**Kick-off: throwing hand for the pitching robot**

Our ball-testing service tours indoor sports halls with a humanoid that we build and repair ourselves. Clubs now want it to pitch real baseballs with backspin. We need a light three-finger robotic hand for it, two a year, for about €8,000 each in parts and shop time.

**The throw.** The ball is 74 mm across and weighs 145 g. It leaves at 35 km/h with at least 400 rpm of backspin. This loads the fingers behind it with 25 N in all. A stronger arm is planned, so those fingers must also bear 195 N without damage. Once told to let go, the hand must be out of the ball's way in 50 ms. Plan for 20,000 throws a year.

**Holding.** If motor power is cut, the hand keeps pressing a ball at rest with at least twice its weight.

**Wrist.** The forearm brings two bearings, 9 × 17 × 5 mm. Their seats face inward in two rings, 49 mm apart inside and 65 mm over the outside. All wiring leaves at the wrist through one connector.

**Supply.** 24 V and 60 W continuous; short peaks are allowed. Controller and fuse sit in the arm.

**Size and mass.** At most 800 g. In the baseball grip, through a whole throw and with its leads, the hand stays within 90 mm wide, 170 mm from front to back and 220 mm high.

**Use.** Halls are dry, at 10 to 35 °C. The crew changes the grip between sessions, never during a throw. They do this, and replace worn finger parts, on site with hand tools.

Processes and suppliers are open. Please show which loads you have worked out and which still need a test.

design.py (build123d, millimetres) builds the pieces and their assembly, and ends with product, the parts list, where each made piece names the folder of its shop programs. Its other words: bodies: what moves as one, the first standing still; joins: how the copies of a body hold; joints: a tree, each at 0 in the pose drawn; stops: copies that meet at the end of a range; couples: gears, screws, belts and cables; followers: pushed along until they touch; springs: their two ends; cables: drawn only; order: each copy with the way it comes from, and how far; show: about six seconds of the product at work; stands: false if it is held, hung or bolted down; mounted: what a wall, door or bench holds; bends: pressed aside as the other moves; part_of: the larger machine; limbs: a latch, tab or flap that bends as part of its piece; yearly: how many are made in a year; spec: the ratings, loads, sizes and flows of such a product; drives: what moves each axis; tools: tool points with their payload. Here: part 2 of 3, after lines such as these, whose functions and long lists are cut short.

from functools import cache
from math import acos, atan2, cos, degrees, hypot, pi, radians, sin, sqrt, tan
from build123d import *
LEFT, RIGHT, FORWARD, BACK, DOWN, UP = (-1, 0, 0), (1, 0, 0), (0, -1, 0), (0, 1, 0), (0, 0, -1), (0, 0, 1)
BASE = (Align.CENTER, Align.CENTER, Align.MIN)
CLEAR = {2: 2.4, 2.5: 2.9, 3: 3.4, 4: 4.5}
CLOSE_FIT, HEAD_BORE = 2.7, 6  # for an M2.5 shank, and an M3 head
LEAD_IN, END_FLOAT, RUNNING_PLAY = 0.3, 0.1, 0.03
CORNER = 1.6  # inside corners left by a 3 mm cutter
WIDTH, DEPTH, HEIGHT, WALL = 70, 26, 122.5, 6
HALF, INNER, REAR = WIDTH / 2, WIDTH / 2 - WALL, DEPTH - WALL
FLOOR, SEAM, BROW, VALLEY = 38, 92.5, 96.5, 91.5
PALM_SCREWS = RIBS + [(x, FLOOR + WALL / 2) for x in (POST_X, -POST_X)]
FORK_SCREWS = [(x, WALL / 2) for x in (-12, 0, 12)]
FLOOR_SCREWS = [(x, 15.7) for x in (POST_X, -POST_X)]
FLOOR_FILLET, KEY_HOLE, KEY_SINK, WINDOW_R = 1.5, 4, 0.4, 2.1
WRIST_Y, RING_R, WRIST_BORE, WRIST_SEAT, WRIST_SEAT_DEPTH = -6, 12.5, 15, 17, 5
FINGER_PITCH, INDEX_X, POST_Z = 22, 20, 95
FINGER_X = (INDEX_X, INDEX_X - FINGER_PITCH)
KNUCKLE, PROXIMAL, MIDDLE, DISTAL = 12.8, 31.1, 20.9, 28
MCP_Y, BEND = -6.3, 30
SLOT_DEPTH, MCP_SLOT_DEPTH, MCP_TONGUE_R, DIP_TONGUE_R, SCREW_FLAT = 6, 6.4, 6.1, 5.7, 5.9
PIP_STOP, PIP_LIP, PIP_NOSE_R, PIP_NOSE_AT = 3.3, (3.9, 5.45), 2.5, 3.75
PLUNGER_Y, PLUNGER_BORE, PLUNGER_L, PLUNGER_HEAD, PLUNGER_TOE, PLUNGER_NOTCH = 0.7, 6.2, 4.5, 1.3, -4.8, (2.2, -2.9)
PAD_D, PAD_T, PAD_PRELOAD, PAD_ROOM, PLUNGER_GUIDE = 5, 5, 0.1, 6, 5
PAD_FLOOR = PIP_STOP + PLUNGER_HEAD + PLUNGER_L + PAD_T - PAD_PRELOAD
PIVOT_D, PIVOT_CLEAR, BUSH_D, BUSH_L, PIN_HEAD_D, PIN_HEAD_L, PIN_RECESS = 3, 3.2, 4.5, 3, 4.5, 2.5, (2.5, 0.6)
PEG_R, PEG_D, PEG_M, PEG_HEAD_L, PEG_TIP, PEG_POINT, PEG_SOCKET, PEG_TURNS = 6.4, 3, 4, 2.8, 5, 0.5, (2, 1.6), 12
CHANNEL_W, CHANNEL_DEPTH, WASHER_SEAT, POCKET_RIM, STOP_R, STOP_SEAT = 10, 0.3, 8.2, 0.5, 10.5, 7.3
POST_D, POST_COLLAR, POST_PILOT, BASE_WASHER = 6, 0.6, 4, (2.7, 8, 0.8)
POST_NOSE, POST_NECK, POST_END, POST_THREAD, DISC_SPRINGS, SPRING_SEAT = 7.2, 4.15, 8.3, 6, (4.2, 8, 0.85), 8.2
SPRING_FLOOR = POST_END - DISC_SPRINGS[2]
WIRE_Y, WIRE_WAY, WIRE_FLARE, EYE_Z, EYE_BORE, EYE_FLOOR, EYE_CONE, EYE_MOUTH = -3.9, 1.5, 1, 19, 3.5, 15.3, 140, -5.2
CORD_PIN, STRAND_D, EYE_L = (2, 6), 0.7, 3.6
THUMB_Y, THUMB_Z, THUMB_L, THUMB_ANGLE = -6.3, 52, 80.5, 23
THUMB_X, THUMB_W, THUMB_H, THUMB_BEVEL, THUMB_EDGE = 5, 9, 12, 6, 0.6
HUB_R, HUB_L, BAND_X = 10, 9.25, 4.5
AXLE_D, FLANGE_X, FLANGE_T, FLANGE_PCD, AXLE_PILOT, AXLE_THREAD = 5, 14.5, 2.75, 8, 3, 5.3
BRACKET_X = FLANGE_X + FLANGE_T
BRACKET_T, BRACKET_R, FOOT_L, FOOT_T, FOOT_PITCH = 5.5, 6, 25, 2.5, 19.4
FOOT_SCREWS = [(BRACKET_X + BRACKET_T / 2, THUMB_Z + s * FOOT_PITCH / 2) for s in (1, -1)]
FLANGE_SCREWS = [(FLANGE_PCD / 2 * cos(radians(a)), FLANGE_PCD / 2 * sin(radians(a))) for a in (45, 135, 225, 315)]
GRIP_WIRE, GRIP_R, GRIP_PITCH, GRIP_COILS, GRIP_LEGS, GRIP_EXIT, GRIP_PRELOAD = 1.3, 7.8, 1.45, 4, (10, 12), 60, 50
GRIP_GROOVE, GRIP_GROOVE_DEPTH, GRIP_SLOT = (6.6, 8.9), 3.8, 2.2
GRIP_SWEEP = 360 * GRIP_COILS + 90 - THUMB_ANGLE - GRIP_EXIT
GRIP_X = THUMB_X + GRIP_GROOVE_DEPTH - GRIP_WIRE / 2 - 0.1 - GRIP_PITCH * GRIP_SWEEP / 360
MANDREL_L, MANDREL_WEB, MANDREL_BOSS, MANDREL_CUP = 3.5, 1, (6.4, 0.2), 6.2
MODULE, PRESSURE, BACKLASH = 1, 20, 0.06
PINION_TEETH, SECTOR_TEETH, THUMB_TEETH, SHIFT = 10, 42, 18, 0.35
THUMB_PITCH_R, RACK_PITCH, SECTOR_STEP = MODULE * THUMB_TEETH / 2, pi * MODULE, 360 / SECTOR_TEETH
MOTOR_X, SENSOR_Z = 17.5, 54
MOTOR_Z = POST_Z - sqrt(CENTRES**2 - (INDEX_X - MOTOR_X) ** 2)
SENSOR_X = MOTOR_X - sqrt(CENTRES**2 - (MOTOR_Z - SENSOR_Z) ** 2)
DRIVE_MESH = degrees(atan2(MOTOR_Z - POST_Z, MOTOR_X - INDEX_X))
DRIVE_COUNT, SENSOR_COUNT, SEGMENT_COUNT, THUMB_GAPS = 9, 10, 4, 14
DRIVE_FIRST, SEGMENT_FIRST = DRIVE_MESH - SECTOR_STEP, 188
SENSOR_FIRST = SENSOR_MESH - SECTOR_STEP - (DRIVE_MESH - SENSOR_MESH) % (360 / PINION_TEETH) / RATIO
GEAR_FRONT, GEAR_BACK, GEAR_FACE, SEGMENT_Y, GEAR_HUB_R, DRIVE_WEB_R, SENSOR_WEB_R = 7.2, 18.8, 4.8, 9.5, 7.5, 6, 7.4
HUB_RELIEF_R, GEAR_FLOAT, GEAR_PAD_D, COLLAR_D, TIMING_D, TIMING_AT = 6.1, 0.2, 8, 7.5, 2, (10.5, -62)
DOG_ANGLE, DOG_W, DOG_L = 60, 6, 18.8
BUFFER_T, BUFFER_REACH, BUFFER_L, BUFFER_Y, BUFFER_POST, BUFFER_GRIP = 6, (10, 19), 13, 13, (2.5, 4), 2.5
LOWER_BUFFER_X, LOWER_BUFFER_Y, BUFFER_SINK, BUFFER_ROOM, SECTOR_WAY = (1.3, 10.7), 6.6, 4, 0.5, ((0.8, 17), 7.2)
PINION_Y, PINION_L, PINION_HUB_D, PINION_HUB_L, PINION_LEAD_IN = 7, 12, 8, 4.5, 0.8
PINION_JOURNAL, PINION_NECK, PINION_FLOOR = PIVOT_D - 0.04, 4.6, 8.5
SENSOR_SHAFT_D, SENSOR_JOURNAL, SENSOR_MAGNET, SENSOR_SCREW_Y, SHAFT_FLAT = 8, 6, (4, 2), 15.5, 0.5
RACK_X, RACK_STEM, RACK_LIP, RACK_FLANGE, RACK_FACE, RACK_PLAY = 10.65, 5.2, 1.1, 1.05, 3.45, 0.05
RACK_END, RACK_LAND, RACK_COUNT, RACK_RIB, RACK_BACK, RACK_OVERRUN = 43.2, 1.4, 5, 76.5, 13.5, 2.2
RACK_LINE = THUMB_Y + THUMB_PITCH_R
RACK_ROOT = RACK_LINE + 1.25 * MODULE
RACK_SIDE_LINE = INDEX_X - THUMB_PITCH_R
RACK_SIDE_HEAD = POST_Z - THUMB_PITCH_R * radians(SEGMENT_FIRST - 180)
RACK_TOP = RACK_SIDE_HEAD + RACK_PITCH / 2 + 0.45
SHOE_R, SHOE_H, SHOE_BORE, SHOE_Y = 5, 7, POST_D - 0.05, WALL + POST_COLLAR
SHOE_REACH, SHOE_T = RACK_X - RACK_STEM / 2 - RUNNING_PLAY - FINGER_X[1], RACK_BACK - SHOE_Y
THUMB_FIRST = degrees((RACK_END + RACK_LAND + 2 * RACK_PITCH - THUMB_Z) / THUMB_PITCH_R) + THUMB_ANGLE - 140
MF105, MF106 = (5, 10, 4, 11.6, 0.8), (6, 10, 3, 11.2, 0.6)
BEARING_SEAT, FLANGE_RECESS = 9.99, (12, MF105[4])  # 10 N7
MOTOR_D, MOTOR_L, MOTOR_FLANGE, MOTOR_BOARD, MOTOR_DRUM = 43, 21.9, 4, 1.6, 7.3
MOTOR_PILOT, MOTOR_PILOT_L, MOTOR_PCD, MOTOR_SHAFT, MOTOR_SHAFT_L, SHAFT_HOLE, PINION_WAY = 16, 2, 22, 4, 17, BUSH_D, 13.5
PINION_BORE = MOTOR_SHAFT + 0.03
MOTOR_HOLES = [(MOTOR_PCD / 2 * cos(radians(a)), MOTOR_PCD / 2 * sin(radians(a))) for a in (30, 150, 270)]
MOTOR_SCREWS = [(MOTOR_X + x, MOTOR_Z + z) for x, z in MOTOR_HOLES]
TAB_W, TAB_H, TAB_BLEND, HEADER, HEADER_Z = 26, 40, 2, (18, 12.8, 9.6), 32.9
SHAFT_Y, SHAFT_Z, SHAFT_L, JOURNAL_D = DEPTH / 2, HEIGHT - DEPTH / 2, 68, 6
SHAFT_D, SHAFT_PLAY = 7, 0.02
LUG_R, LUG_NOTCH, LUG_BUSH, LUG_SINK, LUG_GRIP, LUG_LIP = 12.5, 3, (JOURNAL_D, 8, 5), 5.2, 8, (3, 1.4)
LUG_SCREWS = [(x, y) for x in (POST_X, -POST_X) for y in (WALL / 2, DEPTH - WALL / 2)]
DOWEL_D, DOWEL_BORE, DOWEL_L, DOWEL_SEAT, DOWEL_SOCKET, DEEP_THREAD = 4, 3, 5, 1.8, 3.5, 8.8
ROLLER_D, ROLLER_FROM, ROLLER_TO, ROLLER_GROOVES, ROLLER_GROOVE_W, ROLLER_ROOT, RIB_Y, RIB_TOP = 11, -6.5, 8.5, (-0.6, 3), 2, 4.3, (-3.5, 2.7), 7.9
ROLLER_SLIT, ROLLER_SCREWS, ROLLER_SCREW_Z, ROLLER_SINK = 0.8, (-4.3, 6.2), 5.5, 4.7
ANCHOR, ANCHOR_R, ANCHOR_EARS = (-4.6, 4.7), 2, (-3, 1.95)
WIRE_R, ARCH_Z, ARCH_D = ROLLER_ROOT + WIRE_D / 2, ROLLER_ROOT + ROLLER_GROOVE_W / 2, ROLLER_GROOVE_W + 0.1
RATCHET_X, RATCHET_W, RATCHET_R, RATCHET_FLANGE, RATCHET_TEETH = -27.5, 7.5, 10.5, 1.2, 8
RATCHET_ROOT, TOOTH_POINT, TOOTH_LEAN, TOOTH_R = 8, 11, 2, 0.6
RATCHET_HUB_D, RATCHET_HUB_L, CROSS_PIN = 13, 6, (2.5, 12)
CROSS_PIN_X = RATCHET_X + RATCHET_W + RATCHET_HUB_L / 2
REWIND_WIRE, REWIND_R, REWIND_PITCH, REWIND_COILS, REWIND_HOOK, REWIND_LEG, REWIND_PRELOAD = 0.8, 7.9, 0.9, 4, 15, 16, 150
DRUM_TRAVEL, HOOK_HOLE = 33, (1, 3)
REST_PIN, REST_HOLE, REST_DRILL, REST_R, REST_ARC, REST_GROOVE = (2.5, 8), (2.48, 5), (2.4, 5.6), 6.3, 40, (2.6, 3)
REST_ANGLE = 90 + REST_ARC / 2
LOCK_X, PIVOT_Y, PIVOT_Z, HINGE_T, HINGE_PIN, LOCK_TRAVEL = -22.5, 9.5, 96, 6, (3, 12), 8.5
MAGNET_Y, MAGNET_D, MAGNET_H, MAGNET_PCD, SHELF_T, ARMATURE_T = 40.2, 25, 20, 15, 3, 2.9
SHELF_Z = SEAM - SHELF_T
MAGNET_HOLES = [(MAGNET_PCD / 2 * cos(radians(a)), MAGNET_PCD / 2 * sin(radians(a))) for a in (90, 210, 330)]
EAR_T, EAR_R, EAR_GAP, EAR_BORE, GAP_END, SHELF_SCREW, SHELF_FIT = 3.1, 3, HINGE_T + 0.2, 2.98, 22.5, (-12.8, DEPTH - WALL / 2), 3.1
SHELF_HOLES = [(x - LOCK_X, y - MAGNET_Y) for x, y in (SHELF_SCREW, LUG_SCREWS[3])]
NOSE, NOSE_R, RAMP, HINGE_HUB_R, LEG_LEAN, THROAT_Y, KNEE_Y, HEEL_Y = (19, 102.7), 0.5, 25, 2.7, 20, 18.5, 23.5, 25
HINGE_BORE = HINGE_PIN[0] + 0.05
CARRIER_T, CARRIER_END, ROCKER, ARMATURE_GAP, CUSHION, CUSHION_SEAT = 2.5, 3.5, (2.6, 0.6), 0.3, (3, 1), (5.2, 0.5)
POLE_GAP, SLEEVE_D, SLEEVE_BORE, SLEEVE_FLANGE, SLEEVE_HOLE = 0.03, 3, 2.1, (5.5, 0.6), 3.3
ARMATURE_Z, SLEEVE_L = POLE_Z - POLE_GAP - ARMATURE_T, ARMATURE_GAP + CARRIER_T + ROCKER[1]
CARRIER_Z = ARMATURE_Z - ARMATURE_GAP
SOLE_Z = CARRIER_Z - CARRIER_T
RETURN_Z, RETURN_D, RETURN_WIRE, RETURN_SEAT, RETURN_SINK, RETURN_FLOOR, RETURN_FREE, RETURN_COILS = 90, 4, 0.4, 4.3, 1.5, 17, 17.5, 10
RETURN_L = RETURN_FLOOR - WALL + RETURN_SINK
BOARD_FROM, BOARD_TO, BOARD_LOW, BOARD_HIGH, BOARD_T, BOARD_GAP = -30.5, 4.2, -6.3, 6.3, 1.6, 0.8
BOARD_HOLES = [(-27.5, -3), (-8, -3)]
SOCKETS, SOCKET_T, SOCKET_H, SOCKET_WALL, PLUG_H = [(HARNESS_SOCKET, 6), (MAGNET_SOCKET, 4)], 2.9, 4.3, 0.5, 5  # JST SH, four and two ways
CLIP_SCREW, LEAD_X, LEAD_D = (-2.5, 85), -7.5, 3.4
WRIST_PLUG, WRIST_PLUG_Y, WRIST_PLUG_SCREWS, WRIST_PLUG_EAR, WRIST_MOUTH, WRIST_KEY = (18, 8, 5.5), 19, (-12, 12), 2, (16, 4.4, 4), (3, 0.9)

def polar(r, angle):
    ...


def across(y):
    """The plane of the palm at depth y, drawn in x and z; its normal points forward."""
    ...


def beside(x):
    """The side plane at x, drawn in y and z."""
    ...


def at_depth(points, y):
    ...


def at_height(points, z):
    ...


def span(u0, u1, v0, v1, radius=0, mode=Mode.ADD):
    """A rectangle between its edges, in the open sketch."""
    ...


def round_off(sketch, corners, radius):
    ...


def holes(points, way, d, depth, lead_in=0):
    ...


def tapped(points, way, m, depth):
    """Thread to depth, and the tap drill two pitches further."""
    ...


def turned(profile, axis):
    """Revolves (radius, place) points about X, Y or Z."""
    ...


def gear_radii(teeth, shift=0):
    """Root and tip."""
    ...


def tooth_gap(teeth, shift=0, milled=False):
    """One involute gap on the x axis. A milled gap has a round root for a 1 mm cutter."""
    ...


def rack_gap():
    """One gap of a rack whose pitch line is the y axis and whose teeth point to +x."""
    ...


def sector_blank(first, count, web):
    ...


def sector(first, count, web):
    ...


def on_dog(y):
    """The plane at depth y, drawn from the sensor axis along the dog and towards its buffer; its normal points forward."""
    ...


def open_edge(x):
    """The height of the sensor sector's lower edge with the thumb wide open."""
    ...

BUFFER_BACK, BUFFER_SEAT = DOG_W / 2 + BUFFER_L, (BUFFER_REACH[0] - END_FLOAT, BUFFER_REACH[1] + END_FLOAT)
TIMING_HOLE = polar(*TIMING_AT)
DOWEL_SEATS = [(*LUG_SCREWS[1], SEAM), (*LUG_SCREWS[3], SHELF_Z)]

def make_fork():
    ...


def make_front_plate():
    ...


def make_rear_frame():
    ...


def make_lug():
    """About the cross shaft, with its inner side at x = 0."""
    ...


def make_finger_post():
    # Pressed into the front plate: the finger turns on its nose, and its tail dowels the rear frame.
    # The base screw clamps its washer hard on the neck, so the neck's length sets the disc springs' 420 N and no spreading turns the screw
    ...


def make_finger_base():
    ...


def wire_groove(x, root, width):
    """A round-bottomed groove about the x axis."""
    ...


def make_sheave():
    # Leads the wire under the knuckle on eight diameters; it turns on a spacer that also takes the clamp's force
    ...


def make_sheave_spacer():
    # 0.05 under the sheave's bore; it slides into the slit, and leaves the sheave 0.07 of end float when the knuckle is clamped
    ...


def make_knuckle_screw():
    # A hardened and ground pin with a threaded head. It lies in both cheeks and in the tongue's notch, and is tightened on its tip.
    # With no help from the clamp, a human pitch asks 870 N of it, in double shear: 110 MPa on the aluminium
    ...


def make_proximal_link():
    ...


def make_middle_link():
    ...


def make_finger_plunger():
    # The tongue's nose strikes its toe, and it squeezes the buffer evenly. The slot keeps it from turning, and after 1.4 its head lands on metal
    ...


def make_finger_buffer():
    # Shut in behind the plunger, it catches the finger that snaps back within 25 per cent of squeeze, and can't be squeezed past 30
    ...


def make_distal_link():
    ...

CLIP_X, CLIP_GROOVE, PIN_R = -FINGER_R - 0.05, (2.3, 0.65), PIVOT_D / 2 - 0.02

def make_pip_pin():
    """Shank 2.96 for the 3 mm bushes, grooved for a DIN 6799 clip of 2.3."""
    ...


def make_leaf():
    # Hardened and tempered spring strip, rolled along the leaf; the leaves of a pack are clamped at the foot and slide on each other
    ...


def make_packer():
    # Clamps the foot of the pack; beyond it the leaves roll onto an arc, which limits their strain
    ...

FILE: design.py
# ---------------------------------------------------------------- thumb and its drive


def make_thumb():
    with BuildPart() as thumb:
        with BuildSketch(Plane.YZ) as bar:
            high = THUMB_H / 2
            Polygon((0, high), (-THUMB_L, high), (-THUMB_L, THUMB_BEVEL - high), (THUMB_BEVEL - THUMB_L, -high), (0, -high), align=None)
            round_off(bar, [(-THUMB_L, THUMB_BEVEL - high)], 1)
        extrude(amount=THUMB_W)
        chamfer(thumb.edges().filter_by(Axis.Y), THUMB_EDGE)
        with BuildSketch(Plane.YZ):
            Circle(HUB_R)
        extrude(amount=HUB_L)
        with BuildSketch(beside(BAND_X)):
            with PolarLocations(0, THUMB_GAPS, THUMB_FIRST, THUMB_GAPS * 360 / THUMB_TEETH):
                add(tooth_gap(THUMB_TEETH, milled=True))
        extrude(amount=HUB_L, mode=Mode.SUBTRACT)
        # Groove for the grip spring, and a slot for its leg
        with BuildSketch(Plane.YZ):
            Circle(GRIP_GROOVE[1])
            Circle(GRIP_GROOVE[0], mode=Mode.SUBTRACT)
            with PolarLocations(GRIP_R + (GRIP_WIRE - GRIP_SLOT) / 2, 1, 180 - GRIP_EXIT):
                with Locations((0, GRIP_LEGS[1] / 2 + 2)):
                    SlotCenterToCenter(GRIP_LEGS[1] - 3, GRIP_SLOT, rotation=90)
        extrude(amount=GRIP_GROOVE_DEPTH, mode=Mode.SUBTRACT)
        holes([(0, 0, 0)], RIGHT, BEARING_SEAT, HUB_L)
        holes([(0, 0, 0)], RIGHT, *FLANGE_RECESS)
        holes([(HUB_L, 0, 0)], LEFT, *FLANGE_RECESS)
    return thumb.part


AXLE_SHOULDER, AXLE_END = THUMB_X + HUB_L - FLANGE_X, THUMB_X - END_FLOAT - FLANGE_X
AXLE_PROFILE = [
    (0, AXLE_END), (AXLE_D / 2 - LEAD_IN, AXLE_END), (AXLE_D / 2, AXLE_END + LEAD_IN), (AXLE_D / 2, AXLE_SHOULDER), (AXLE_D / 2 + 0.7, AXLE_SHOULDER), (AXLE_D / 2 + 0.7, 0),
    (HUB_R, 0), (HUB_R, FLANGE_T), (AXLE_PILOT / 2 - 0.01, FLANGE_T), (AXLE_PILOT / 2 - 0.01, FLANGE_T + 2.7), (AXLE_PILOT / 2 - 0.31, FLANGE_T + 3), (0, FLANGE_T + 3),
]


def make_thumb_axle():
    with BuildPart() as axle:
        turned(AXLE_PROFILE, "X")
        tapped([(AXLE_END, 0, 0)], RIGHT, 3, AXLE_THREAD)
        holes([(FLANGE_T, y, z) for y, z in FLANGE_SCREWS], LEFT, 2.5, FLANGE_T + 1)
    return axle.part


MANDREL_PROFILE = [
    (0, 0), (MANDREL_BOSS[0] / 2, 0), (MANDREL_BOSS[0] / 2 + MANDREL_BOSS[1], -MANDREL_BOSS[1]), (GRIP_GROOVE[0], -MANDREL_BOSS[1]), (GRIP_GROOVE[0], -MANDREL_L), (0, -MANDREL_L),
]


def make_spring_mandrel():
    # Carries the coils that stand out of the hub, and takes the side force of the fixed leg; its boss keeps the bearing's inner ring on the axle
    with BuildPart() as mandrel:
        turned(MANDREL_PROFILE, "X")
        holes([(0, 0, 0)], LEFT, PIVOT_CLEAR, MANDREL_L)
        holes([(-MANDREL_WEB, 0, 0)], LEFT, MANDREL_CUP, MANDREL_L)
    return mandrel.part


def make_thumb_bracket():
    with BuildPart() as bracket:
        with BuildSketch(Plane.YZ) as side:
            Circle(BRACKET_R)
            span(0, -THUMB_Y, -BRACKET_R, BRACKET_R)
            span(-THUMB_Y, FOOT_T - THUMB_Y, -FOOT_L / 2, FOOT_L / 2)
            round_off(side, [(-THUMB_Y, s * BRACKET_R) for s in (1, -1)], 1.4)
        extrude(amount=BRACKET_T)
        fillet(bracket.edges().filter_by(Axis.Y).filter_by(lambda e: abs(e.center().Z) > FOOT_L / 2 - 0.1), CORNER)
        holes([(0, 0, 0)], RIGHT, AXLE_PILOT, BRACKET_T)
        holes([(0, y, z) for y, z in FLANGE_SCREWS], RIGHT, CLOSE_FIT, BRACKET_T)
        holes([(BRACKET_T / 2, -THUMB_Y, s * FOOT_PITCH / 2) for s in (1, -1)], BACK, CLEAR[2.5], FOOT_T)
    return bracket.part


def wound(wire, radius, pitch, sweep_angle, end_leg):
    """Right-hand coils up the z axis, from the x axis, and the straight leg that leaves them."""
    for start in range(0, int(sweep_angle), 180):
        with BuildLine(mode=Mode.PRIVATE):
            half = Helix(pitch, pitch * min(180, sweep_angle - start) / 360, radius)
        with BuildSketch(Plane(half @ 0, z_dir=BACK), mode=Mode.PRIVATE) as section:
            Circle(wire / 2)
        add(Pos(0, 0, pitch * start / 360) * Rot(0, 0, start) * sweep(section.sketch, half, is_frenet=True, mode=Mode.PRIVATE))
    leg(wire, (*polar(radius, sweep_angle), pitch * sweep_angle / 360), polar(1, sweep_angle + 90), end_leg)


def leg(wire, start, way, length):
    with Locations(Plane(start, z_dir=way)):
        Cylinder(wire / 2, length, align=BASE)


def make_grip_spring():
    # Closes the thumb: 0.12 Nm at the stop, 0.16 on the ball and 0.26 wide open, at 1200 MPa; every coil lies on a mandrel
    with BuildPart() as spring:
        wound(GRIP_WIRE, GRIP_R, GRIP_PITCH, GRIP_SWEEP, GRIP_LEGS[1])
        leg(GRIP_WIRE, (GRIP_R, 0, 0), FORWARD, GRIP_LEGS[0])
    return spring.part


PINION_TIP = gear_radii(PINION_TEETH, SHIFT)[1]
PINION_BACK = PINION_Y + PINION_L
PINION_SCREW_Y = PINION_BACK + PINION_HUB_L / 2
PINION_END = WALL - BUSH_L
PINION_PROFILE = [
    (0, PINION_END), (PINION_JOURNAL / 2 - LEAD_IN, PINION_END), (PINION_JOURNAL / 2, PINION_END + LEAD_IN), (PINION_JOURNAL / 2, WALL + 0.2), (PINION_NECK / 2, PINION_Y),
    (PINION_TIP - PINION_LEAD_IN, PINION_Y), (PINION_TIP, PINION_Y + PINION_LEAD_IN), (PINION_TIP, PINION_BACK),
    (PINION_HUB_D / 2, PINION_BACK), (PINION_HUB_D / 2, PINION_BACK + PINION_HUB_L), (0, PINION_BACK + PINION_HUB_L),
]


def make_pinion():
    # Its journal runs in a bush in the front plate, which takes four fifths of a blow on the sensor sector off the motor.
    with BuildPart() as pinion:
        turned(PINION_PROFILE, "Y")
        with BuildSketch(across(PINION_Y)):
            with PolarLocations(0, PINION_TEETH, DRIVE_MESH + 180):
                add(tooth_gap(PINION_TEETH, SHIFT))
        extrude(amount=-PINION_L, mode=Mode.SUBTRACT)
        holes([(0, PINION_BACK + PINION_HUB_L, 0)], FORWARD, PINION_BORE, PINION_BACK + PINION_HUB_L - PINION_FLOOR, LEAD_IN)
        holes([(0, PINION_SCREW_Y, 0)], UP, 2.5, PINION_HUB_D)
    return pinion.part


def make_drive_sector(teeth=True):
    step = 360 / THUMB_TEETH
    root, tip = gear_radii(THUMB_TEETH)
    with BuildPart() as gear:
        with BuildSketch(across(GEAR_BACK)):
            add((sector if teeth else sector_blank)(DRIVE_FIRST, DRIVE_COUNT, DRIVE_WEB_R))
        extrude(amount=GEAR_FACE)
        # The segment that lifts the rack
        with BuildSketch(across(SEGMENT_Y)):
            ends = SEGMENT_FIRST - step / 2, SEGMENT_FIRST + step * (SEGMENT_COUNT - 0.5)
            Polygon((0, 0), polar(2 * tip, ends[0]), polar(2 * tip, ends[1]), align=None)
            Circle(tip, mode=Mode.INTERSECT)
            with PolarLocations(0, SEGMENT_COUNT + 1, ends[0], step * (SEGMENT_COUNT + 1)):
                add(tooth_gap(THUMB_TEETH, milled=True), mode=Mode.SUBTRACT)
        extrude(amount=SEGMENT_Y + GEAR_FACE - GEAR_BACK)
        with BuildSketch(across(GEAR_BACK)):
            Circle(GEAR_HUB_R)
        extrude(amount=GEAR_BACK - GEAR_FRONT)
        # The hub gives way to the shank of the segment's cutter
        with BuildSketch(across(GEAR_FRONT)):
            Polygon((0, 0), *[polar(2 * tip, a) for a in (ends[0] - 2 * step, sum(ends) / 2, ends[1] + 2 * step)], align=None)
            Circle(HUB_RELIEF_R, mode=Mode.SUBTRACT)
        extrude(amount=GEAR_FRONT - SEGMENT_Y, mode=Mode.SUBTRACT)
        holes([(0, GEAR_FRONT, 0)], BACK, BEARING_SEAT, GEAR_BACK - GEAR_FRONT, LEAD_IN)
        holes(at_depth([TIMING_HOLE], GEAR_BACK), FORWARD, TIMING_D, GEAR_FACE)
    return gear.part


def make_sensor_sector(teeth=True):
    with BuildPart() as gear:
        with BuildSketch(across(GEAR_FRONT)):
            add((sector if teeth else sector_blank)(SENSOR_FIRST, SENSOR_COUNT, SENSOR_WEB_R))
        extrude(amount=-GEAR_FACE)
        # Behind the teeth the hub has a dog, which strikes the upper buffer
        with BuildSketch(across(GEAR_FRONT)) as hub:
            span(0, DOG_L, -DOG_W / 2, DOG_W / 2, 1)
            Circle(GEAR_HUB_R)
            round_off(hub, [(GEAR_HUB_R, s * DOG_W / 2) for s in (1, -1)], WINDOW_R)
        extrude(hub.sketch.rotate(Axis.Y, -DOG_ANGLE), amount=GEAR_FRONT - GEAR_BACK)
        holes([(0, GEAR_BACK, 0)], FORWARD, SENSOR_SHAFT_D, GEAR_BACK - GEAR_FRONT, LEAD_IN)
        holes([(0, SENSOR_SCREW_Y, 0)], LEFT, 3, GEAR_HUB_R)
    return gear.part


def make_thumb_buffer():
    # Drawn along the dog. It takes the 1.0 J of an unbraked closing stroke at peak torque within 12 degrees, at 30 per cent of squeeze
    with BuildPart() as buffer:
        with BuildSketch() as outline:
            span(*BUFFER_REACH, DOG_W / 2, BUFFER_BACK)
            fillet(outline.vertices().group_by(Axis.Y)[-1], CORNER)
        extrude(amount=BUFFER_T)
    return buffer.part


def make_lower_buffer():
    # The sensor sector's edge lands flat on it. It takes the 0.5 J of an unbraked opening stroke within 8.5 degrees, at 30 per cent
    left, right = LOWER_BUFFER_X
    with BuildPart() as buffer:
        with BuildSketch():
            Polygon((left, FLOOR - BUFFER_SINK), (right, FLOOR - BUFFER_SINK), (right, open_edge(right)), (left, open_edge(left)), align=None)
        extrude(amount=BUFFER_T)
    return buffer.part


SENSOR_ENDS, SENSOR_SHOULDER = (WALL + MF106[4] - MF106[2], DEPTH - 2.5), WALL + MF106[4] + END_FLOAT
SENSOR_MAGNET_Y = SENSOR_ENDS[1] - SENSOR_MAGNET[1] + 0.5
MAGNET_POCKET, SENSOR_FLAT_W = (SENSOR_MAGNET[0] + 0.1, SENSOR_ENDS[1] - SENSOR_MAGNET_Y), 4.4
SENSOR_PROFILE = [
    (0, SENSOR_ENDS[0]), (SENSOR_JOURNAL / 2 - LEAD_IN, SENSOR_ENDS[0]), (SENSOR_JOURNAL / 2, SENSOR_ENDS[0] + LEAD_IN), (SENSOR_JOURNAL / 2, SENSOR_SHOULDER),
    (SENSOR_SHAFT_D / 2 - 0.31, SENSOR_SHOULDER), (SENSOR_SHAFT_D / 2 - 0.01, SENSOR_SHOULDER + LEAD_IN), (SENSOR_SHAFT_D / 2 - 0.01, REAR - MF106[4] - LEAD_IN),
    (SENSOR_SHAFT_D / 2 - 0.31, REAR - MF106[4]), (SENSOR_JOURNAL / 2, REAR - MF106[4]), (SENSOR_JOURNAL / 2, SENSOR_ENDS[1] - LEAD_IN),
    (SENSOR_JOURNAL / 2 - LEAD_IN, SENSOR_ENDS[1]), (0, SENSOR_ENDS[1]),
]


def make_sensor_shaft():
    # Carries the angle sensor's magnet in its rear end
    with BuildPart() as shaft:
        turned(SENSOR_PROFILE, "Y")
        holes([(0, SENSOR_ENDS[1], 0)], FORWARD, *MAGNET_POCKET)
        with Locations((SHAFT_FLAT - SENSOR_SHAFT_D / 2 - 1, SENSOR_SCREW_Y, 0)):
            Box(2, SENSOR_FLAT_W, SENSOR_SHAFT_D, mode=Mode.SUBTRACT)
    return shaft.part


RACK_FACE_TOP = RACK_END + RACK_LAND + RACK_PITCH * (RACK_COUNT - 0.5)
RACK_SIDE_FOOT = RACK_SIDE_HEAD - RACK_PITCH * (RACK_COUNT - 1)


def make_rack(teeth=True):
    # Turns the drive through the right angle: side teeth for the segment, face teeth for the thumb
    left, right, tips = RACK_X - RACK_STEM / 2, RACK_X + RACK_STEM / 2, RACK_SIDE_LINE + MODULE
    with BuildPart() as rack:
        with BuildSketch(across(RACK_ROOT)) as flange:
            span(left - RACK_LIP, right + RACK_LIP, RACK_END, RACK_RIB)
            span(left - RACK_LIP, tips, RACK_RIB, RACK_TOP)
            fillet(flange.vertices().group_by(Axis.Y)[0], CORNER + 0.1)
        extrude(amount=-RACK_FLANGE)
        with BuildSketch(across(RACK_ROOT)):
            span(left, right, RACK_END + 1, RACK_RIB)
        extrude(amount=RACK_ROOT - WALL)
        with BuildSketch(across(RACK_ROOT)):
            span(left, tips, RACK_RIB, RACK_TOP)
        extrude(amount=RACK_ROOT - RACK_BACK)
        with BuildSketch(across(RACK_ROOT)) as face:
            span(right - RACK_FACE - 0.05, right - 0.05, RACK_END + 0.15, RACK_FACE_TOP)
            fillet(face.vertices().group_by(Axis.Y)[0], CORNER)
        extrude(amount=2.25 * MODULE)
        if teeth:
            with BuildSketch(beside(left)):
                with Locations(*[Location((RACK_LINE, RACK_FACE_TOP - k * RACK_PITCH), 180) for k in range(RACK_COUNT + 1)]):
                    add(rack_gap())
            extrude(amount=RACK_STEM, mode=Mode.SUBTRACT)
            with BuildSketch(across(RACK_BACK)):
                with Locations(*[(RACK_SIDE_LINE, RACK_SIDE_FOOT + k * RACK_PITCH) for k in range(RACK_COUNT + 1)]):
                    add(rack_gap())
            extrude(amount=RACK_BACK, mode=Mode.SUBTRACT)
    return rack.part

def make_rack_shoe():
    # Sits on the middle finger's post and backs the rack opposite the segment, so that it can't twist in its slot
    with BuildPart() as shoe:
        with BuildSketch():
            span(0, SHOE_REACH, -SHOE_H / 2, SHOE_H / 2, 1)
            Circle(SHOE_R)
        extrude(amount=SHOE_T)
        holes([(0, 0, SHOE_T)], DOWN, SHOE_BORE, SHOE_T, LEAD_IN)
    return shoe.part


# ---------------------------------------------------------------- finger lock

SHAFT_R, JOURNAL_R, SHAFT_SHOULDER = (SHAFT_D - SHAFT_PLAY) / 2, (JOURNAL_D - RUNNING_PLAY) / 2, INNER - END_FLOAT
SHAFT_END = [(SHAFT_R, SHAFT_SHOULDER), (JOURNAL_R, SHAFT_SHOULDER), (JOURNAL_R, SHAFT_L / 2 - 0.4), (JOURNAL_R - 0.4, SHAFT_L / 2), (0, SHAFT_L / 2)]
SHAFT_PROFILE = [*[(r, -s) for r, s in reversed(SHAFT_END)], *SHAFT_END]


def make_cross_shaft():
    # From quenched and tempered bar: 350 of its 750 MPa under the ball of a human pitch
    with BuildPart() as shaft:
        turned(SHAFT_PROFILE, "X")
        holes([(CROSS_PIN_X, 0, SHAFT_D / 2)], DOWN, CROSS_PIN[0], SHAFT_D)
    return shaft.part


def make_roller(slit=True):
    """A slit collar, the wire's adjuster: after each change of the grip it is slackened, slid into line with its finger and turned until the wire is just taut."""
    with BuildPart() as roller:
        with BuildSketch(beside(ROLLER_FROM)):
            Circle(ROLLER_D / 2)
            span(*RIB_Y, 0, ARCH_Z)
        extrude(amount=ROLLER_TO - ROLLER_FROM)
        for x in ROLLER_GROOVES:
            wire_groove(x, ROLLER_ROOT, ROLLER_GROOVE_W)
        # The grooves run on under the rib
        with BuildSketch(beside(ROLLER_FROM)):
            span(*RIB_Y, ARCH_Z, RIB_TOP)
        extrude(amount=ROLLER_TO - ROLLER_FROM)
        # Two ears in front of the arch carry the pin for the wire's eye
        for x, side in zip(ANCHOR_EARS, (-1, 1)):
            with BuildSketch(beside(x)):
                with BuildLine(mode=Mode.PRIVATE) as way:
                    Line(ANCHOR, (ANCHOR_R - ROLLER_D / 2 + 0.3, 0))
                SlotArc(way.edge(), 2 * ANCHOR_R)
            extrude(amount=ROLLER_GROOVES[0] + side * ROLLER_GROOVE_W / 2 - x)
        holes([(x, RIB_Y[0], ARCH_Z) for x in ROLLER_GROOVES], BACK, ARCH_D, ROLLER_D)
        holes([(ANCHOR_EARS[0], *ANCHOR)], RIGHT, CORD_PIN[0], CORD_PIN[1])
        holes([(ROLLER_TO, 0, 0)], LEFT, SHAFT_D, ROLLER_TO - ROLLER_FROM, LEAD_IN)
        # Slit and clamp screws
        if slit:
            Box(2 * ROLLER_D, ROLLER_SLIT, RIB_TOP, align=BASE, mode=Mode.SUBTRACT)
        screws = [(x, ROLLER_SCREW_Z) for x in ROLLER_SCREWS]
        holes(at_depth(screws, 0), FORWARD, 2.5, ROLLER_D)
        holes(at_depth(screws, 0), BACK, CLOSE_FIT, ROLLER_D)
        holes(at_depth(screws, RIB_Y[1]), BACK, ROLLER_SINK, ROLLER_D)
    return roller.part


RATCHET_END = RATCHET_W + RATCHET_HUB_L
REST_PIN_AT = (-RATCHET_FLANGE, *polar(REST_R, REST_ANGLE))


def make_ratchet():
    # The tooth over the hinge's nose takes every throw: it is hardened, and bears on its round tip
    roots = [polar(RATCHET_ROOT, k * 360 / RATCHET_TEETH) for k in range(RATCHET_TEETH)]
    tips = [polar(TOOTH_POINT, k * 360 / RATCHET_TEETH + TOOTH_LEAN) for k in range(RATCHET_TEETH)]
    with BuildPart() as ratchet:
        turned([(0, -RATCHET_FLANGE), (RATCHET_R, -RATCHET_FLANGE), (RATCHET_R, 0), (RATCHET_HUB_D / 2, 0), (RATCHET_HUB_D / 2, RATCHET_END), (0, RATCHET_END)], "X")
        with BuildSketch(Plane.YZ) as wheel:
            Polygon(*[corner for face in zip(roots, tips) for corner in face], align=None)
            round_off(wheel, roots, 1.05)
            round_off(wheel, tips, TOOTH_R)
        extrude(amount=RATCHET_W)
        holes([(RATCHET_END, 0, 0)], LEFT, SHAFT_D, RATCHET_END + RATCHET_FLANGE, LEAD_IN)
        holes([(CROSS_PIN_X - RATCHET_X, 0, RATCHET_HUB_D / 2)], DOWN, CROSS_PIN[0], RATCHET_HUB_D)
        holes([(RATCHET_W, *polar(REWIND_R, REWIND_HOOK))], LEFT, *HOOK_HOLE)
        holes([REST_PIN_AT], RIGHT, *REST_HOLE)
        holes([REST_PIN_AT], RIGHT, *REST_DRILL)
    return ratchet.part


REWIND_BEND, REWIND_TIP = 1.3, 2
REWIND_START = REWIND_HOOK + degrees(atan2(REWIND_BEND, REWIND_R))
REWIND_REST = (WALL - SHAFT_Y, BROW - SHAFT_Z)
REWIND_END = degrees(atan2(REWIND_REST[1], REWIND_REST[0]) - acos((REWIND_R + REWIND_WIRE / 2) / hypot(*REWIND_REST))) % 360
REWIND_SWEEP = 360 * REWIND_COILS + REWIND_END - REWIND_START


def make_rewind_spring():
    """Turns the drum back to its rest with 50 N mm, past the hinge's nose: its hook is in the ratchet, its leg behind the front plate."""
    with BuildPart() as spring:
        wound(REWIND_WIRE, REWIND_R, REWIND_PITCH, REWIND_SWEEP, REWIND_LEG)
        with BuildSketch(Plane((REWIND_R, 0, 0), z_dir=BACK)):
            Circle(REWIND_WIRE / 2)
        revolve(axis=Axis((0, 0, -REWIND_BEND), RIGHT), revolution_arc=90)
        leg(REWIND_WIRE, (REWIND_R, -REWIND_BEND, -REWIND_BEND), DOWN, REWIND_TIP)
    return spring.part


def heel(y):
    """A point of the hinge's underside that lands flat on the bracket when the lock is open."""
    return y, PIVOT_Z + (SEAM - PIVOT_Z + (y - PIVOT_Y) * sin(radians(LOCK_TRAVEL))) / cos(radians(LOCK_TRAVEL))


def make_hinge():
    # The hardened nose stands before a ratchet tooth, and the wires' pull throws it out once the magnet lets the armature go.
    # It opens at any friction under 0.5, and the ball of a human pitch asks 76 N of the magnet in grease, or 105 with no friction
    crown, chest = (PIVOT_Y, PIVOT_Z + HINGE_HUB_R), Vector(PIVOT_Y, PIVOT_Z) - Vector(polar(HINGE_HUB_R, LEG_LEAN))
    toe, end = (chest.X + (chest.Y - SOLE_Z) * tan(radians(LEG_LEAN)), SOLE_Z), MAGNET_Y + CARRIER_END
    rocker = [(MAGNET_Y - ROCKER[0], SOLE_Z), (MAGNET_Y, SOLE_Z - ROCKER[1]), (MAGNET_Y + ROCKER[0], SOLE_Z)]
    knee, throat, saddle = (KNEE_Y, CARRIER_Z), heel(THROAT_Y), (NOSE[0] - NOSE[1] + crown[1], crown[1])
    ramp_end = (HEEL_Y, NOSE[1] - (HEEL_Y - NOSE[0]) * tan(radians(RAMP)))
    with BuildPart() as hinge:
        with BuildSketch(Plane.YZ) as side:
            with BuildLine():
                TangentArc(crown, chest, tangent=(-1, 0))
                Polyline(chest, toe, rocker[0])
                ThreePointArc(*rocker)
                Polyline(rocker[2], (end, SOLE_Z), (end, CARRIER_Z), knee, throat, heel(HEEL_Y), ramp_end, NOSE, saddle, crown)
            make_face()
            round_off(side, [knee, throat, saddle], WINDOW_R)
            round_off(side, [NOSE], NOSE_R)
        extrude(amount=HINGE_T / 2, both=True)
        holes([(HINGE_T / 2, PIVOT_Y, PIVOT_Z)], LEFT, HINGE_BORE, HINGE_T, LEAD_IN)
        holes([(0, RETURN_FLOOR, RETURN_Z)], FORWARD, RETURN_SEAT, RETURN_L)
        holes([(0, MAGNET_Y, CARRIER_Z)], DOWN, SLEEVE_HOLE, HINGE_T)
        holes([(0, MAGNET_Y, CARRIER_Z)], DOWN, *CUSHION_SEAT)
    return hinge.part


def make_hinge_spring():
    return make_ring(RETURN_D - 2 * RETURN_WIRE, RETURN_D, RETURN_L)


def make_armature(hole=True):
    # Floats on an O-ring, and its sleeve rocks under the hinge, so it lies flat on the pole by itself.
    # Hard chrome fills the pole gap. The dead magnet holds it with 3 N against 7 that open it, and the live one with 110
    with BuildPart() as armature:
        Cylinder(MAGNET_D / 2, ARMATURE_T, align=BASE)
        if hole:
            holes([(0, 0, 0)], UP, 2, ARMATURE_T)
    return armature.part


SLEEVE_END = -SLEEVE_L - SLEEVE_FLANGE[1]
SLEEVE_PROFILE = [(0, 0), (SLEEVE_D / 2 - 0.05, 0), (SLEEVE_D / 2, -0.05), (SLEEVE_D / 2, -SLEEVE_L), (SLEEVE_FLANGE[0] / 2, -SLEEVE_L), (SLEEVE_FLANGE[0] / 2, SLEEVE_END), (0, SLEEVE_END)]


def make_armature_sleeve():
    # The armature's screw is tightened on it: its length sets the float, and keeps the screw's tip 0.9 under the pole
    with BuildPart() as sleeve:
        turned(SLEEVE_PROFILE, "Z")
        holes([(0, 0, 0)], DOWN, SLEEVE_BORE, -SLEEVE_END)
    return sleeve.part


def make_magnet_bracket():
    """About the magnet's axis, on its underside."""
    pivot, edge = (PIVOT_Y - MAGNET_Y, PIVOT_Z - SHELF_Z), REAR - MAGNET_Y
    with BuildPart() as bracket:
        with BuildSketch():
            Circle(MAGNET_D / 2)
            span(-MAGNET_D / 2, MAGNET_D / 2, edge, 0)
            span(-EAR_GAP / 2, EAR_GAP / 2, pivot[0], GAP_END - MAGNET_Y, CORNER, Mode.SUBTRACT)
        extrude(amount=SHELF_T)
        # Two arms carry the hinge pin
        with BuildSketch(beside(EAR_GAP / 2), beside(-EAR_GAP / 2 - EAR_T)):
            with Locations(pivot):
                Circle(EAR_R)
            span(pivot[0] - EAR_R, DEPTH - MAGNET_Y, 0, pivot[1])
        extrude(amount=EAR_T)
        holes([(-MAGNET_D / 2, *pivot)], RIGHT, EAR_BORE, MAGNET_D)
        holes([(0, 0, 0)], UP, CLEAR[4], SHELF_T)
        holes(at_height(MAGNET_HOLES, 0), UP, CLEAR[3], SHELF_T)
        holes(at_height(SHELF_HOLES[:1], 0), UP, SHELF_FIT, SHELF_T)
        holes(at_height(SHELF_HOLES[1:], 0), UP, DOWEL_D, SHELF_T)
    return bracket.part


def make_board():
    # AS5600 angle sensor underneath, on the origin; regulator, magnet switch and sockets on top. Its y points down the palm
    with BuildPart() as board:
        with BuildSketch():
            span(BOARD_FROM, BOARD_TO, -BOARD_HIGH, -BOARD_LOW, 1)
            with Locations((MOTOR_X - SENSOR_X, SENSOR_Z - MOTOR_Z)):
                Circle(MOTOR_D / 2 + 0.3, mode=Mode.SUBTRACT)
            with Locations(*[(x, -z) for x, z in BOARD_HOLES]):
                Circle(1.1, mode=Mode.SUBTRACT)
        extrude(amount=BOARD_T)
    return board.part


# ---------------------------------------------------------------- bought parts

CAP_HEADS = {2: (3.8, 1.5), 2.5: (4.5, 2), 3: (5.5, 2.5), 4: (7, 3)}


def screw_body(m, length, head, key, top, socket):
    turned([(0, -length), (0.38 * m, -length), (m / 2, 0.12 * m - length), *head, (0, top)], "Z")
    with BuildSketch(Plane.XY.offset(top)) as hexagon:
        RegularPolygon(key / 2, 6, major_radius=False)
    extrude(hexagon.sketch, amount=-socket, mode=Mode.SUBTRACT)


@cache
def make_cap_screw(m, length):
    d, key = CAP_HEADS[m]
    with BuildPart() as screw:
        screw_body(m, length, [(m / 2, 0), (d / 2, 0), (d / 2, 0.9 * m), (0.45 * d, m)], key, m, 0.55 * m)
    return screw.part


@cache
def make_button_screw(m, length):
    d, high, key = {2.5: (4.7, 1.4, 1.5), 3: (5.7, 1.65, 2)}[m]
    with BuildPart() as screw:
        screw_body(m, length, [(m / 2, 0), (d / 2, 0), (d / 2, 0.15 * high), (0.455 * d, 0.4 * high), (0.22 * d, high)], key, high, 0.6 * high)
    return screw.part


def make_sunk_screw(length):
    with BuildPart() as screw:
        screw_body(3, length, [(1.5, -1.86), (3.36, 0)], 2, 0, 1.3)
    return screw.part


def make_set_screw(m, length):
    with BuildPart() as screw:
        screw_body(m, length, [(m / 2, 0)], m / 2, 0, 1.1)
    return screw.part


def make_ring(bore, outside, length):
    with BuildPart() as ring:
        Cylinder(outside / 2, length, align=BASE)
        if bore:
            Cylinder(bore / 2, length, align=BASE, mode=Mode.SUBTRACT)
    return ring.part


def make_dowel(d, length):
    with BuildPart() as dowel:
        Cylinder(d / 2, length, align=BASE)
        chamfer(dowel.edges().filter_by(GeomType.CIRCLE), d / 10)
    return dowel.part


def make_spring_pin(d, length, bore):
    with BuildPart() as pin:
        Cylinder(d / 2 + 0.02, length, align=BASE)
        chamfer(pin.edges().filter_by(GeomType.CIRCLE), 0.25)
        Cylinder(bore / 2, length, align=BASE, mode=Mode.SUBTRACT)
        with Locations((d / 2, 0)):
            Box(d, d / 10, length, align=BASE, mode=Mode.SUBTRACT)
    return pin.part


def make_e_clip():
    with BuildPart() as clip:
        with BuildSketch():
            Circle(3)
            Circle(1.15, mode=Mode.SUBTRACT)
            span(0, 3, -0.97, 0.97, mode=Mode.SUBTRACT)
        extrude(amount=0.6)
    return clip.part


def make_inner_ring(size):
    with BuildPart() as ring:
        add(make_ring(size[0], size[0] + 1.5, size[2]))
        chamfer(ring.edges().filter_by(GeomType.CIRCLE).group_by(SortBy.RADIUS)[0], 0.15)
    return ring.part


def make_outer_ring(size):
    """With its shields, and the flange on z = 0."""
    bore, outside, width, flange, lip = size
    shield, race = bore / 2 + 0.8, outside / 2 - 0.6
    with BuildPart() as ring:
        turned([(shield, 0.3), (race, 0.3), (race, 0), (flange / 2, 0), (flange / 2, lip), (outside / 2, lip), (outside / 2, width), (race, width), (race, width - 0.3), (shield, width - 0.3)], "Z")
    return ring.part


def make_o_ring(bore, cord):
    with BuildPart() as ring:
        Torus((bore + cord) / 2, cord / 2)
    return ring.part


def make_motor_stator():
    neck, bore, top = MOTOR_D / 2 - 6, MOTOR_SHAFT / 2 + 0.03, MOTOR_FLANGE + MOTOR_BOARD
    with BuildPart() as stator:
        turned([
            (bore, -MOTOR_PILOT_L), (MOTOR_PILOT / 2 - 0.01, -MOTOR_PILOT_L), (MOTOR_PILOT / 2 - 0.01, 0), (MOTOR_D / 2, 0), (MOTOR_D / 2, MOTOR_FLANGE), (neck, MOTOR_FLANGE),
            (neck, top), (MOTOR_D / 2 - 1.7, top), (MOTOR_D / 2 - 1.7, MOTOR_DRUM - 0.1), (bore, MOTOR_DRUM - 0.1),
        ], "Y")
        holes(at_depth(MOTOR_HOLES, 0), BACK, 3, 5)
    return stator.part


def make_motor_rotor():
    with BuildPart() as rotor:
        turned([(0, -MOTOR_SHAFT_L), (MOTOR_SHAFT / 2, -MOTOR_SHAFT_L), (MOTOR_SHAFT / 2, MOTOR_DRUM), (MOTOR_D / 2, MOTOR_DRUM), (MOTOR_D / 2, MOTOR_L), (0, MOTOR_L)], "Y")
        rims = rotor.edges().filter_by(GeomType.CIRCLE).filter_by(lambda e: e.radius > MOTOR_SHAFT).sort_by(Axis.Y)
        fillet(rims[-1], 1.4)
        chamfer(rims[0], 0.4)
        # The shaft is sold round and 20.6 long; it is cut back, and this flat is ground on for the pinion's screw
        with Locations((0, PINION_SCREW_Y - DEPTH, MOTOR_SHAFT / 2 - SHAFT_FLAT)):
            Box(MOTOR_SHAFT, 3.5, 1, align=BASE, mode=Mode.SUBTRACT)
    return rotor.part


def make_motor_board():
    with BuildPart() as board:
        with BuildSketch(across(MOTOR_FLANGE)) as outline:
            Circle(MOTOR_D / 2 - 0.3)
            span(-TAB_W / 2, TAB_W / 2, 0, TAB_H, 1)
            round_off(outline, [(s * TAB_W / 2, TAB_W / 2) for s in (1, -1)], TAB_BLEND)
            Circle(MOTOR_D / 2 - 6, mode=Mode.SUBTRACT)
        extrude(amount=-MOTOR_BOARD)
        holes(HEADER_PINS, BACK, 1, MOTOR_BOARD + 2)
    return board.part


HEADER_Y = MOTOR_FLANGE + MOTOR_BOARD
HEADER_PINS = [(4.2 * (i - 1.5), MOTOR_FLANGE - 2, HEADER_Z + 4.2 * (k - 0.5)) for i in range(4) for k in range(2)]


def make_motor_header():
    """Molex Mini-Fit Jr., eight ways on a 4.2 grid."""
    wide, long, high = HEADER
    with BuildPart() as header:
        with BuildSketch(across(HEADER_Y)):
            span(-wide / 2, wide / 2, HEADER_Z - high / 2, HEADER_Z + high / 2, 0.5)
        extrude(amount=-long)
        with BuildSketch(across(HEADER_Y + long)):
            span(1 - wide / 2, wide / 2 - 1, HEADER_Z + 1 - high / 2, HEADER_Z + high / 2 - 1)
        extrude(amount=long - 3, mode=Mode.SUBTRACT)
        with BuildSketch(Plane.YZ):
            with Locations((HEADER_Y + long, HEADER_Z + high / 2)):
                Polygon((0, 0), (-2.2, 1.4), (-3, 1.4), (-3, 0), align=None)
        extrude(amount=1.7, both=True)
        for pin in HEADER_PINS:
            leg(1, pin, BACK, MOTOR_BOARD + 2)
    return header.part


def make_block(size):
    with BuildPart() as block:
        Box(*size)
    return block.part


def make_socket(width):
    with BuildPart() as socket:
        Box(width, SOCKET_T, SOCKET_H, align=BASE)
        with Locations((0, 0, 2 * SOCKET_WALL)):
            Box(width - 2 * SOCKET_WALL, SOCKET_T - 2 * SOCKET_WALL, SOCKET_H, align=BASE, mode=Mode.SUBTRACT)
    return socket.part


def make_plug(width):
    with BuildPart() as plug:
        Box(width - 2 * SOCKET_WALL + 0.03, SOCKET_T - 2 * SOCKET_WALL + 0.03, PLUG_H, align=BASE)
        with Locations((0, 0, PLUG_H - 1)):
            Box(width + 1, SOCKET_T - 0.1, 1, align=BASE)
    return plug.part


def make_magnet():
    with BuildPart() as magnet:
        Cylinder(MAGNET_D / 2, MAGNET_H, align=BASE)
        holes([(0, 0, MAGNET_H)], DOWN, 4, 8)
        holes(at_height(MAGNET_HOLES, MAGNET_H), DOWN, 3, 5)
    return magnet.part


def make_wrist_plug():
    """Its mouth faces down between the fork's legs, and the leads enter its back."""
    wide, long, high = WRIST_PLUG
    with BuildPart() as plug:
        Box(wide, long, high, align=BASE)
        Box(2 * WRIST_PLUG_SCREWS[1] + 5, long - 2, WRIST_PLUG_EAR, align=BASE)
        with BuildSketch(Plane.XY.offset(high)):
            Rectangle(*WRIST_MOUTH[:2])
            span(-WRIST_KEY[0] / 2, WRIST_KEY[0] / 2, 0, WRIST_MOUTH[1] / 2 + WRIST_KEY[1])
        extrude(amount=-WRIST_MOUTH[2], mode=Mode.SUBTRACT)
        holes([(x, 0, 0) for x in WRIST_PLUG_SCREWS], UP, CLEAR[2], WRIST_PLUG_EAR)
    return plug.part


def make_cable_clip():
    reach, r = LEAD_X - CLIP_SCREW[0], LEAD_D / 2 + 0.1
    with BuildPart() as clip:
        with BuildSketch(Plane.XZ):
            span(reach, 2.5, 0, 1.6)
            with Locations((reach, r + 0.8)):
                Circle(r + 0.8)
                Circle(r, mode=Mode.SUBTRACT)
        extrude(amount=2.5, both=True)
        holes([(0, 0, 0)], UP, CLEAR[2], 1.6)
    return clip.part


# ---------------------------------------------------------------- assembly

HAND = Pos(0, 0, RING_R)
BASES = [HAND * Pos(x, 0, POST_Z) for x in FINGER_X]
PROXIMALS = [place * Pos(0, MCP_Y, KNUCKLE) * Rot(BEND, 0, 0) for place in BASES]
MIDDLES = [place * Pos(0, 0, PROXIMAL) * Rot(BEND, 0, 0) for place in PROXIMALS]
DISTALS = [place * Pos(0, 0, MIDDLE) * Rot(BEND, 0, 0) for place in MIDDLES]
THUMB = HAND * Pos(0, THUMB_Y, THUMB_Z)
MOTOR = HAND * Pos(MOTOR_X, 0, MOTOR_Z)
SENSOR = HAND * Pos(SENSOR_X, 0, SENSOR_Z)
SHAFT = HAND * Pos(0, SHAFT_Y, SHAFT_Z)
MAGNET = HAND * Pos(LOCK_X, MAGNET_Y, 0)


def facing(point, way):
    """A part whose own z axis points this way; a screw's head is on that side."""
    return Plane(point, x_dir=BACK if way[0] else RIGHT, z_dir=way).location


THUMB_BEARINGS = [THUMB * facing((THUMB_X, 0, 0), RIGHT), THUMB * facing((THUMB_X + HUB_L, 0, 0), LEFT)]
GEAR_BEARINGS = [BASES[0] * facing((0, GEAR_FRONT - MF106[4], 0), BACK), BASES[0] * facing((0, GEAR_BACK + MF106[4], 0), FORWARD)]
SENSOR_BEARINGS = [SENSOR * facing((0, WALL + MF106[4], 0), FORWARD), SENSOR * facing((0, REAR - MF106[4], 0), BACK)]
LUG_BUSHES = [SHAFT * facing((INNER, 0, 0), RIGHT), SHAFT * facing((-INNER, 0, 0), LEFT)]
PEGS = [place * Pos(0, 0, PEG_R) for place in PROXIMALS]
PLUNGERS = [place * Pos(0, PLUNGER_Y, PIP_STOP) for place in MIDDLES]
EYES = [place * Pos(0, WIRE_Y, EYE_Z) for place in MIDDLES] + [SHAFT * Pos(x + ROLLER_GROOVES[0], *ANCHOR) * Rot(90, 0, 0) for x in FINGER_X]
BOARD_SOCKETS = [SENSOR * facing((x, DEPTH + BOARD_GAP + BOARD_T, z), BACK) for (x, z), _ in SOCKETS]
GRIP_SPRING = THUMB * Plane((GRIP_X, 0, 0), x_dir=UP, z_dir=RIGHT).location
REWIND_SPRING = SHAFT * facing((RATCHET_X + RATCHET_W + REWIND_BEND, 0, 0), RIGHT) * Rot(0, 0, REWIND_START)

if __name__ == "__main__":
    lug, post, base, proximal, middle, distal = make_lug(), make_finger_post(), make_finger_base(), make_proximal_link(), make_middle_link(), make_distal_link()
    pip_pin, leaf, packer, roller, sheave, finger_buffer = make_pip_pin(), make_leaf(), make_packer(), make_roller(), make_sheave(), make_finger_buffer()
    plunger, peg, sheave_spacer, cord_pin = make_finger_plunger(), make_knuckle_screw(), make_sheave_spacer(), make_dowel(CORD_PIN[0] + 0.01, CORD_PIN[1])
    bush, clip, disc_springs, base_washer = make_ring(PIVOT_D, BUSH_D, BUSH_L), make_e_clip(), make_ring(*DISC_SPRINGS), make_ring(*BASE_WASHER)
    small_inner, small_outer, inner, outer = make_inner_ring(MF105), make_outer_ring(MF105), make_inner_ring(MF106), make_outer_ring(MF106)
    lug_bush, sunk_screw, spacer = make_ring(*LUG_BUSH), make_sunk_screw(10), make_ring(2.2, 5, BOARD_GAP)
    assembly = Compound(children=[
        HAND * make_fork(),  # Fork-1
        HAND * make_front_plate(),  # Front plate-1
        HAND * make_rear_frame(),  # Rear frame-1
        *[SHAFT * Rot(0, 0, turn) * Pos(INNER, 0, 0) * lug for turn in (0, 180)],  # Lug
        *[HAND * facing((x, 0, z), FORWARD) * make_cap_screw(3, 10) for x, z in PALM_SCREWS],  # Palm screw
        *[HAND * facing((x, y, FLOOR - WALL), DOWN) * make_cap_screw(3, 10) for x, y in FORK_SCREWS[:2]],  # Fork screw
        HAND * facing((*FORK_SCREWS[2], FLOOR - WALL), DOWN) * make_cap_screw(3, 9),  # Short fork screw-1
        *[HAND * Pos(x, y, FLOOR + WALL) * make_cap_screw(3, 12) for x, y in FLOOR_SCREWS],  # Floor screw
        *[HAND * Pos(x, y, SEAM + LUG_GRIP) * make_cap_screw(2.5, 12) for x, y in LUG_SCREWS[::2]],  # Lug screw
        *[HAND * Pos(x, y, SEAM + LUG_GRIP) * make_cap_screw(2.5, 16) for x, y in LUG_SCREWS[1::2]],  # Long lug screw
        HAND * Pos(DOWEL_SEATS[0]) * Pos(0, 0, -DOWEL_SEAT) * make_spring_pin(DOWEL_D, DOWEL_L, DOWEL_BORE),  # Lug dowel-1
        HAND * Pos(DOWEL_SEATS[1]) * Pos(0, 0, -DOWEL_SEAT) * make_spring_pin(DOWEL_D, DOWEL_L + SHELF_T, DOWEL_BORE),  # Long lug dowel-1
        MOTOR * Pos(0, DEPTH, 0) * make_motor_stator(),  # Motor stator-1
        MOTOR * Pos(0, DEPTH, 0) * make_motor_rotor(),  # Motor rotor-1
        MOTOR * Pos(0, DEPTH, 0) * make_motor_board(),  # Motor board-1
        MOTOR * Pos(0, DEPTH, 0) * make_motor_header(),  # Motor header-1
        MOTOR * Pos(0, DEPTH + HEADER_Y + 3 + 5.2, HEADER_Z) * make_block((HEADER[0] - 1.97, 10.4, HEADER[2] - 1.97)),  # Motor plug-1
        *[HAND * facing((x, REAR + 0.04, z), FORWARD) * sunk_screw for x, z in MOTOR_SCREWS],  # Motor screw
        MOTOR * make_pinion(),  # Pinion-1
        MOTOR * Pos(0, PINION_SCREW_Y, MOTOR_SHAFT / 2 - SHAFT_FLAT + 3) * make_set_screw(2.5, 3),  # Pinion screw-1
        MOTOR * facing((0, WALL, 0), FORWARD) * bush,  # Pinion bush-1
        BASES[0] * make_drive_sector(),  # Drive sector-1
        *[place * inner for place in GEAR_BEARINGS + SENSOR_BEARINGS],  # Gear bearing inner
        *[place * outer for place in GEAR_BEARINGS + SENSOR_BEARINGS],  # Gear bearing outer
        HAND * make_rack(),  # Rack-1
        BASES[1] * facing((0, RACK_BACK, 0), FORWARD) * make_rack_shoe(),  # Rack shoe-1
        HAND * on_dog(BUFFER_Y + BUFFER_T).location * make_thumb_buffer(),  # Thumb buffer-1
        HAND * across(LOWER_BUFFER_Y + BUFFER_T).location * make_lower_buffer(),  # Lower thumb buffer-1
        SENSOR * make_sensor_sector(),  # Sensor sector-1
        SENSOR * make_sensor_shaft(),  # Sensor shaft-1
        SENSOR * facing((SHAFT_FLAT - SENSOR_SHAFT_D / 2 - 4, SENSOR_SCREW_Y, 0), LEFT) * make_set_screw(3, 4),  # Sector screw-1
        SENSOR * facing((0, SENSOR_MAGNET_Y, 0), BACK) * make_ring(0, *SENSOR_MAGNET),  # Sensor magnet-1

        THUMB * Pos(THUMB_X, 0, 0) * Rot(-THUMB_ANGLE, 0, 0) * make_thumb(),  # Thumb-1
        THUMB * Pos(FLANGE_X, 0, 0) * make_thumb_axle(),  # Thumb axle-1
        THUMB * Pos(BRACKET_X, 0, 0) * make_thumb_bracket(),  # Thumb bracket-1
        *[place * small_inner for place in THUMB_BEARINGS],  # Thumb bearing inner
        *[place * small_outer for place in THUMB_BEARINGS],  # Thumb bearing outer
        THUMB * Pos(THUMB_X - END_FLOAT, 0, 0) * make_spring_mandrel(),  # Spring mandrel-1
        THUMB * facing((THUMB_X - END_FLOAT - MANDREL_WEB, 0, 0), LEFT) * make_button_screw(3, 5),  # Axle screw-1
        *[THUMB * facing((BRACKET_X + BRACKET_T, y, z), RIGHT) * make_cap_screw(2.5, 8) for y, z in FLANGE_SCREWS],  # Flange screw
        *[HAND * facing((x, 0, z), FORWARD) * make_cap_screw(2.5, 6) for x, z in FOOT_SCREWS],  # Bracket screw
        GRIP_SPRING * make_grip_spring(),  # Grip spring-1
        *[place * post for place in BASES],  # Finger post
        *[place * base for place in BASES],  # Finger base
        *[place * facing((0, -SPRING_FLOOR, 0), FORWARD) * disc_springs for place in BASES],  # Base spring
        *[place * facing((0, -POST_END, 0), FORWARD) * base_washer for place in BASES],  # Base washer
        *[place * facing((0, -POST_END - BASE_WASHER[2], 0), FORWARD) * make_button_screw(2.5, 6) for place in BASES],  # Base screw
        *[place * facing((0, -STOP_SEAT, -STOP_R), FORWARD) * make_cap_screw(3, 10) for place in BASES],  # Stop screw
        *[place * Pos(0, MCP_Y, KNUCKLE) * sheave for place in BASES],  # Sheave
        *[place * Pos(0, MCP_Y, KNUCKLE) * sheave_spacer for place in BASES],  # Sheave spacer
        *[place * proximal for place in PROXIMALS],  # Proximal link
        *[place * peg for place in PEGS],  # Knuckle screw
        *[place * middle for place in MIDDLES],  # Middle link
        *[place * plunger for place in PLUNGERS],  # Finger plunger
        *[place * Pos(0, PLUNGER_Y, PAD_FLOOR - PAD_T) * finger_buffer for place in MIDDLES],  # Finger buffer
        *[place * distal for place in DISTALS],  # Distal link
        *[place * facing((SCREW_FLAT, 0, 0), RIGHT) * make_cap_screw(3, 12) for place in PROXIMALS + DISTALS],  # Joint screw
        *[place * facing((0, 0, PROXIMAL), way) * bush for place in PROXIMALS for way in (LEFT, RIGHT)],  # Bush
        *[place * pip_pin for place in MIDDLES],  # PIP pin
        *[place * facing((CLIP_X - 0.02, 0, 0), LEFT) * clip for place in MIDDLES],  # Pin clip
        *[place * facing((-CORD_PIN[1] / 2, 0, 0), RIGHT) * cord_pin for place in EYES],  # Cord pin
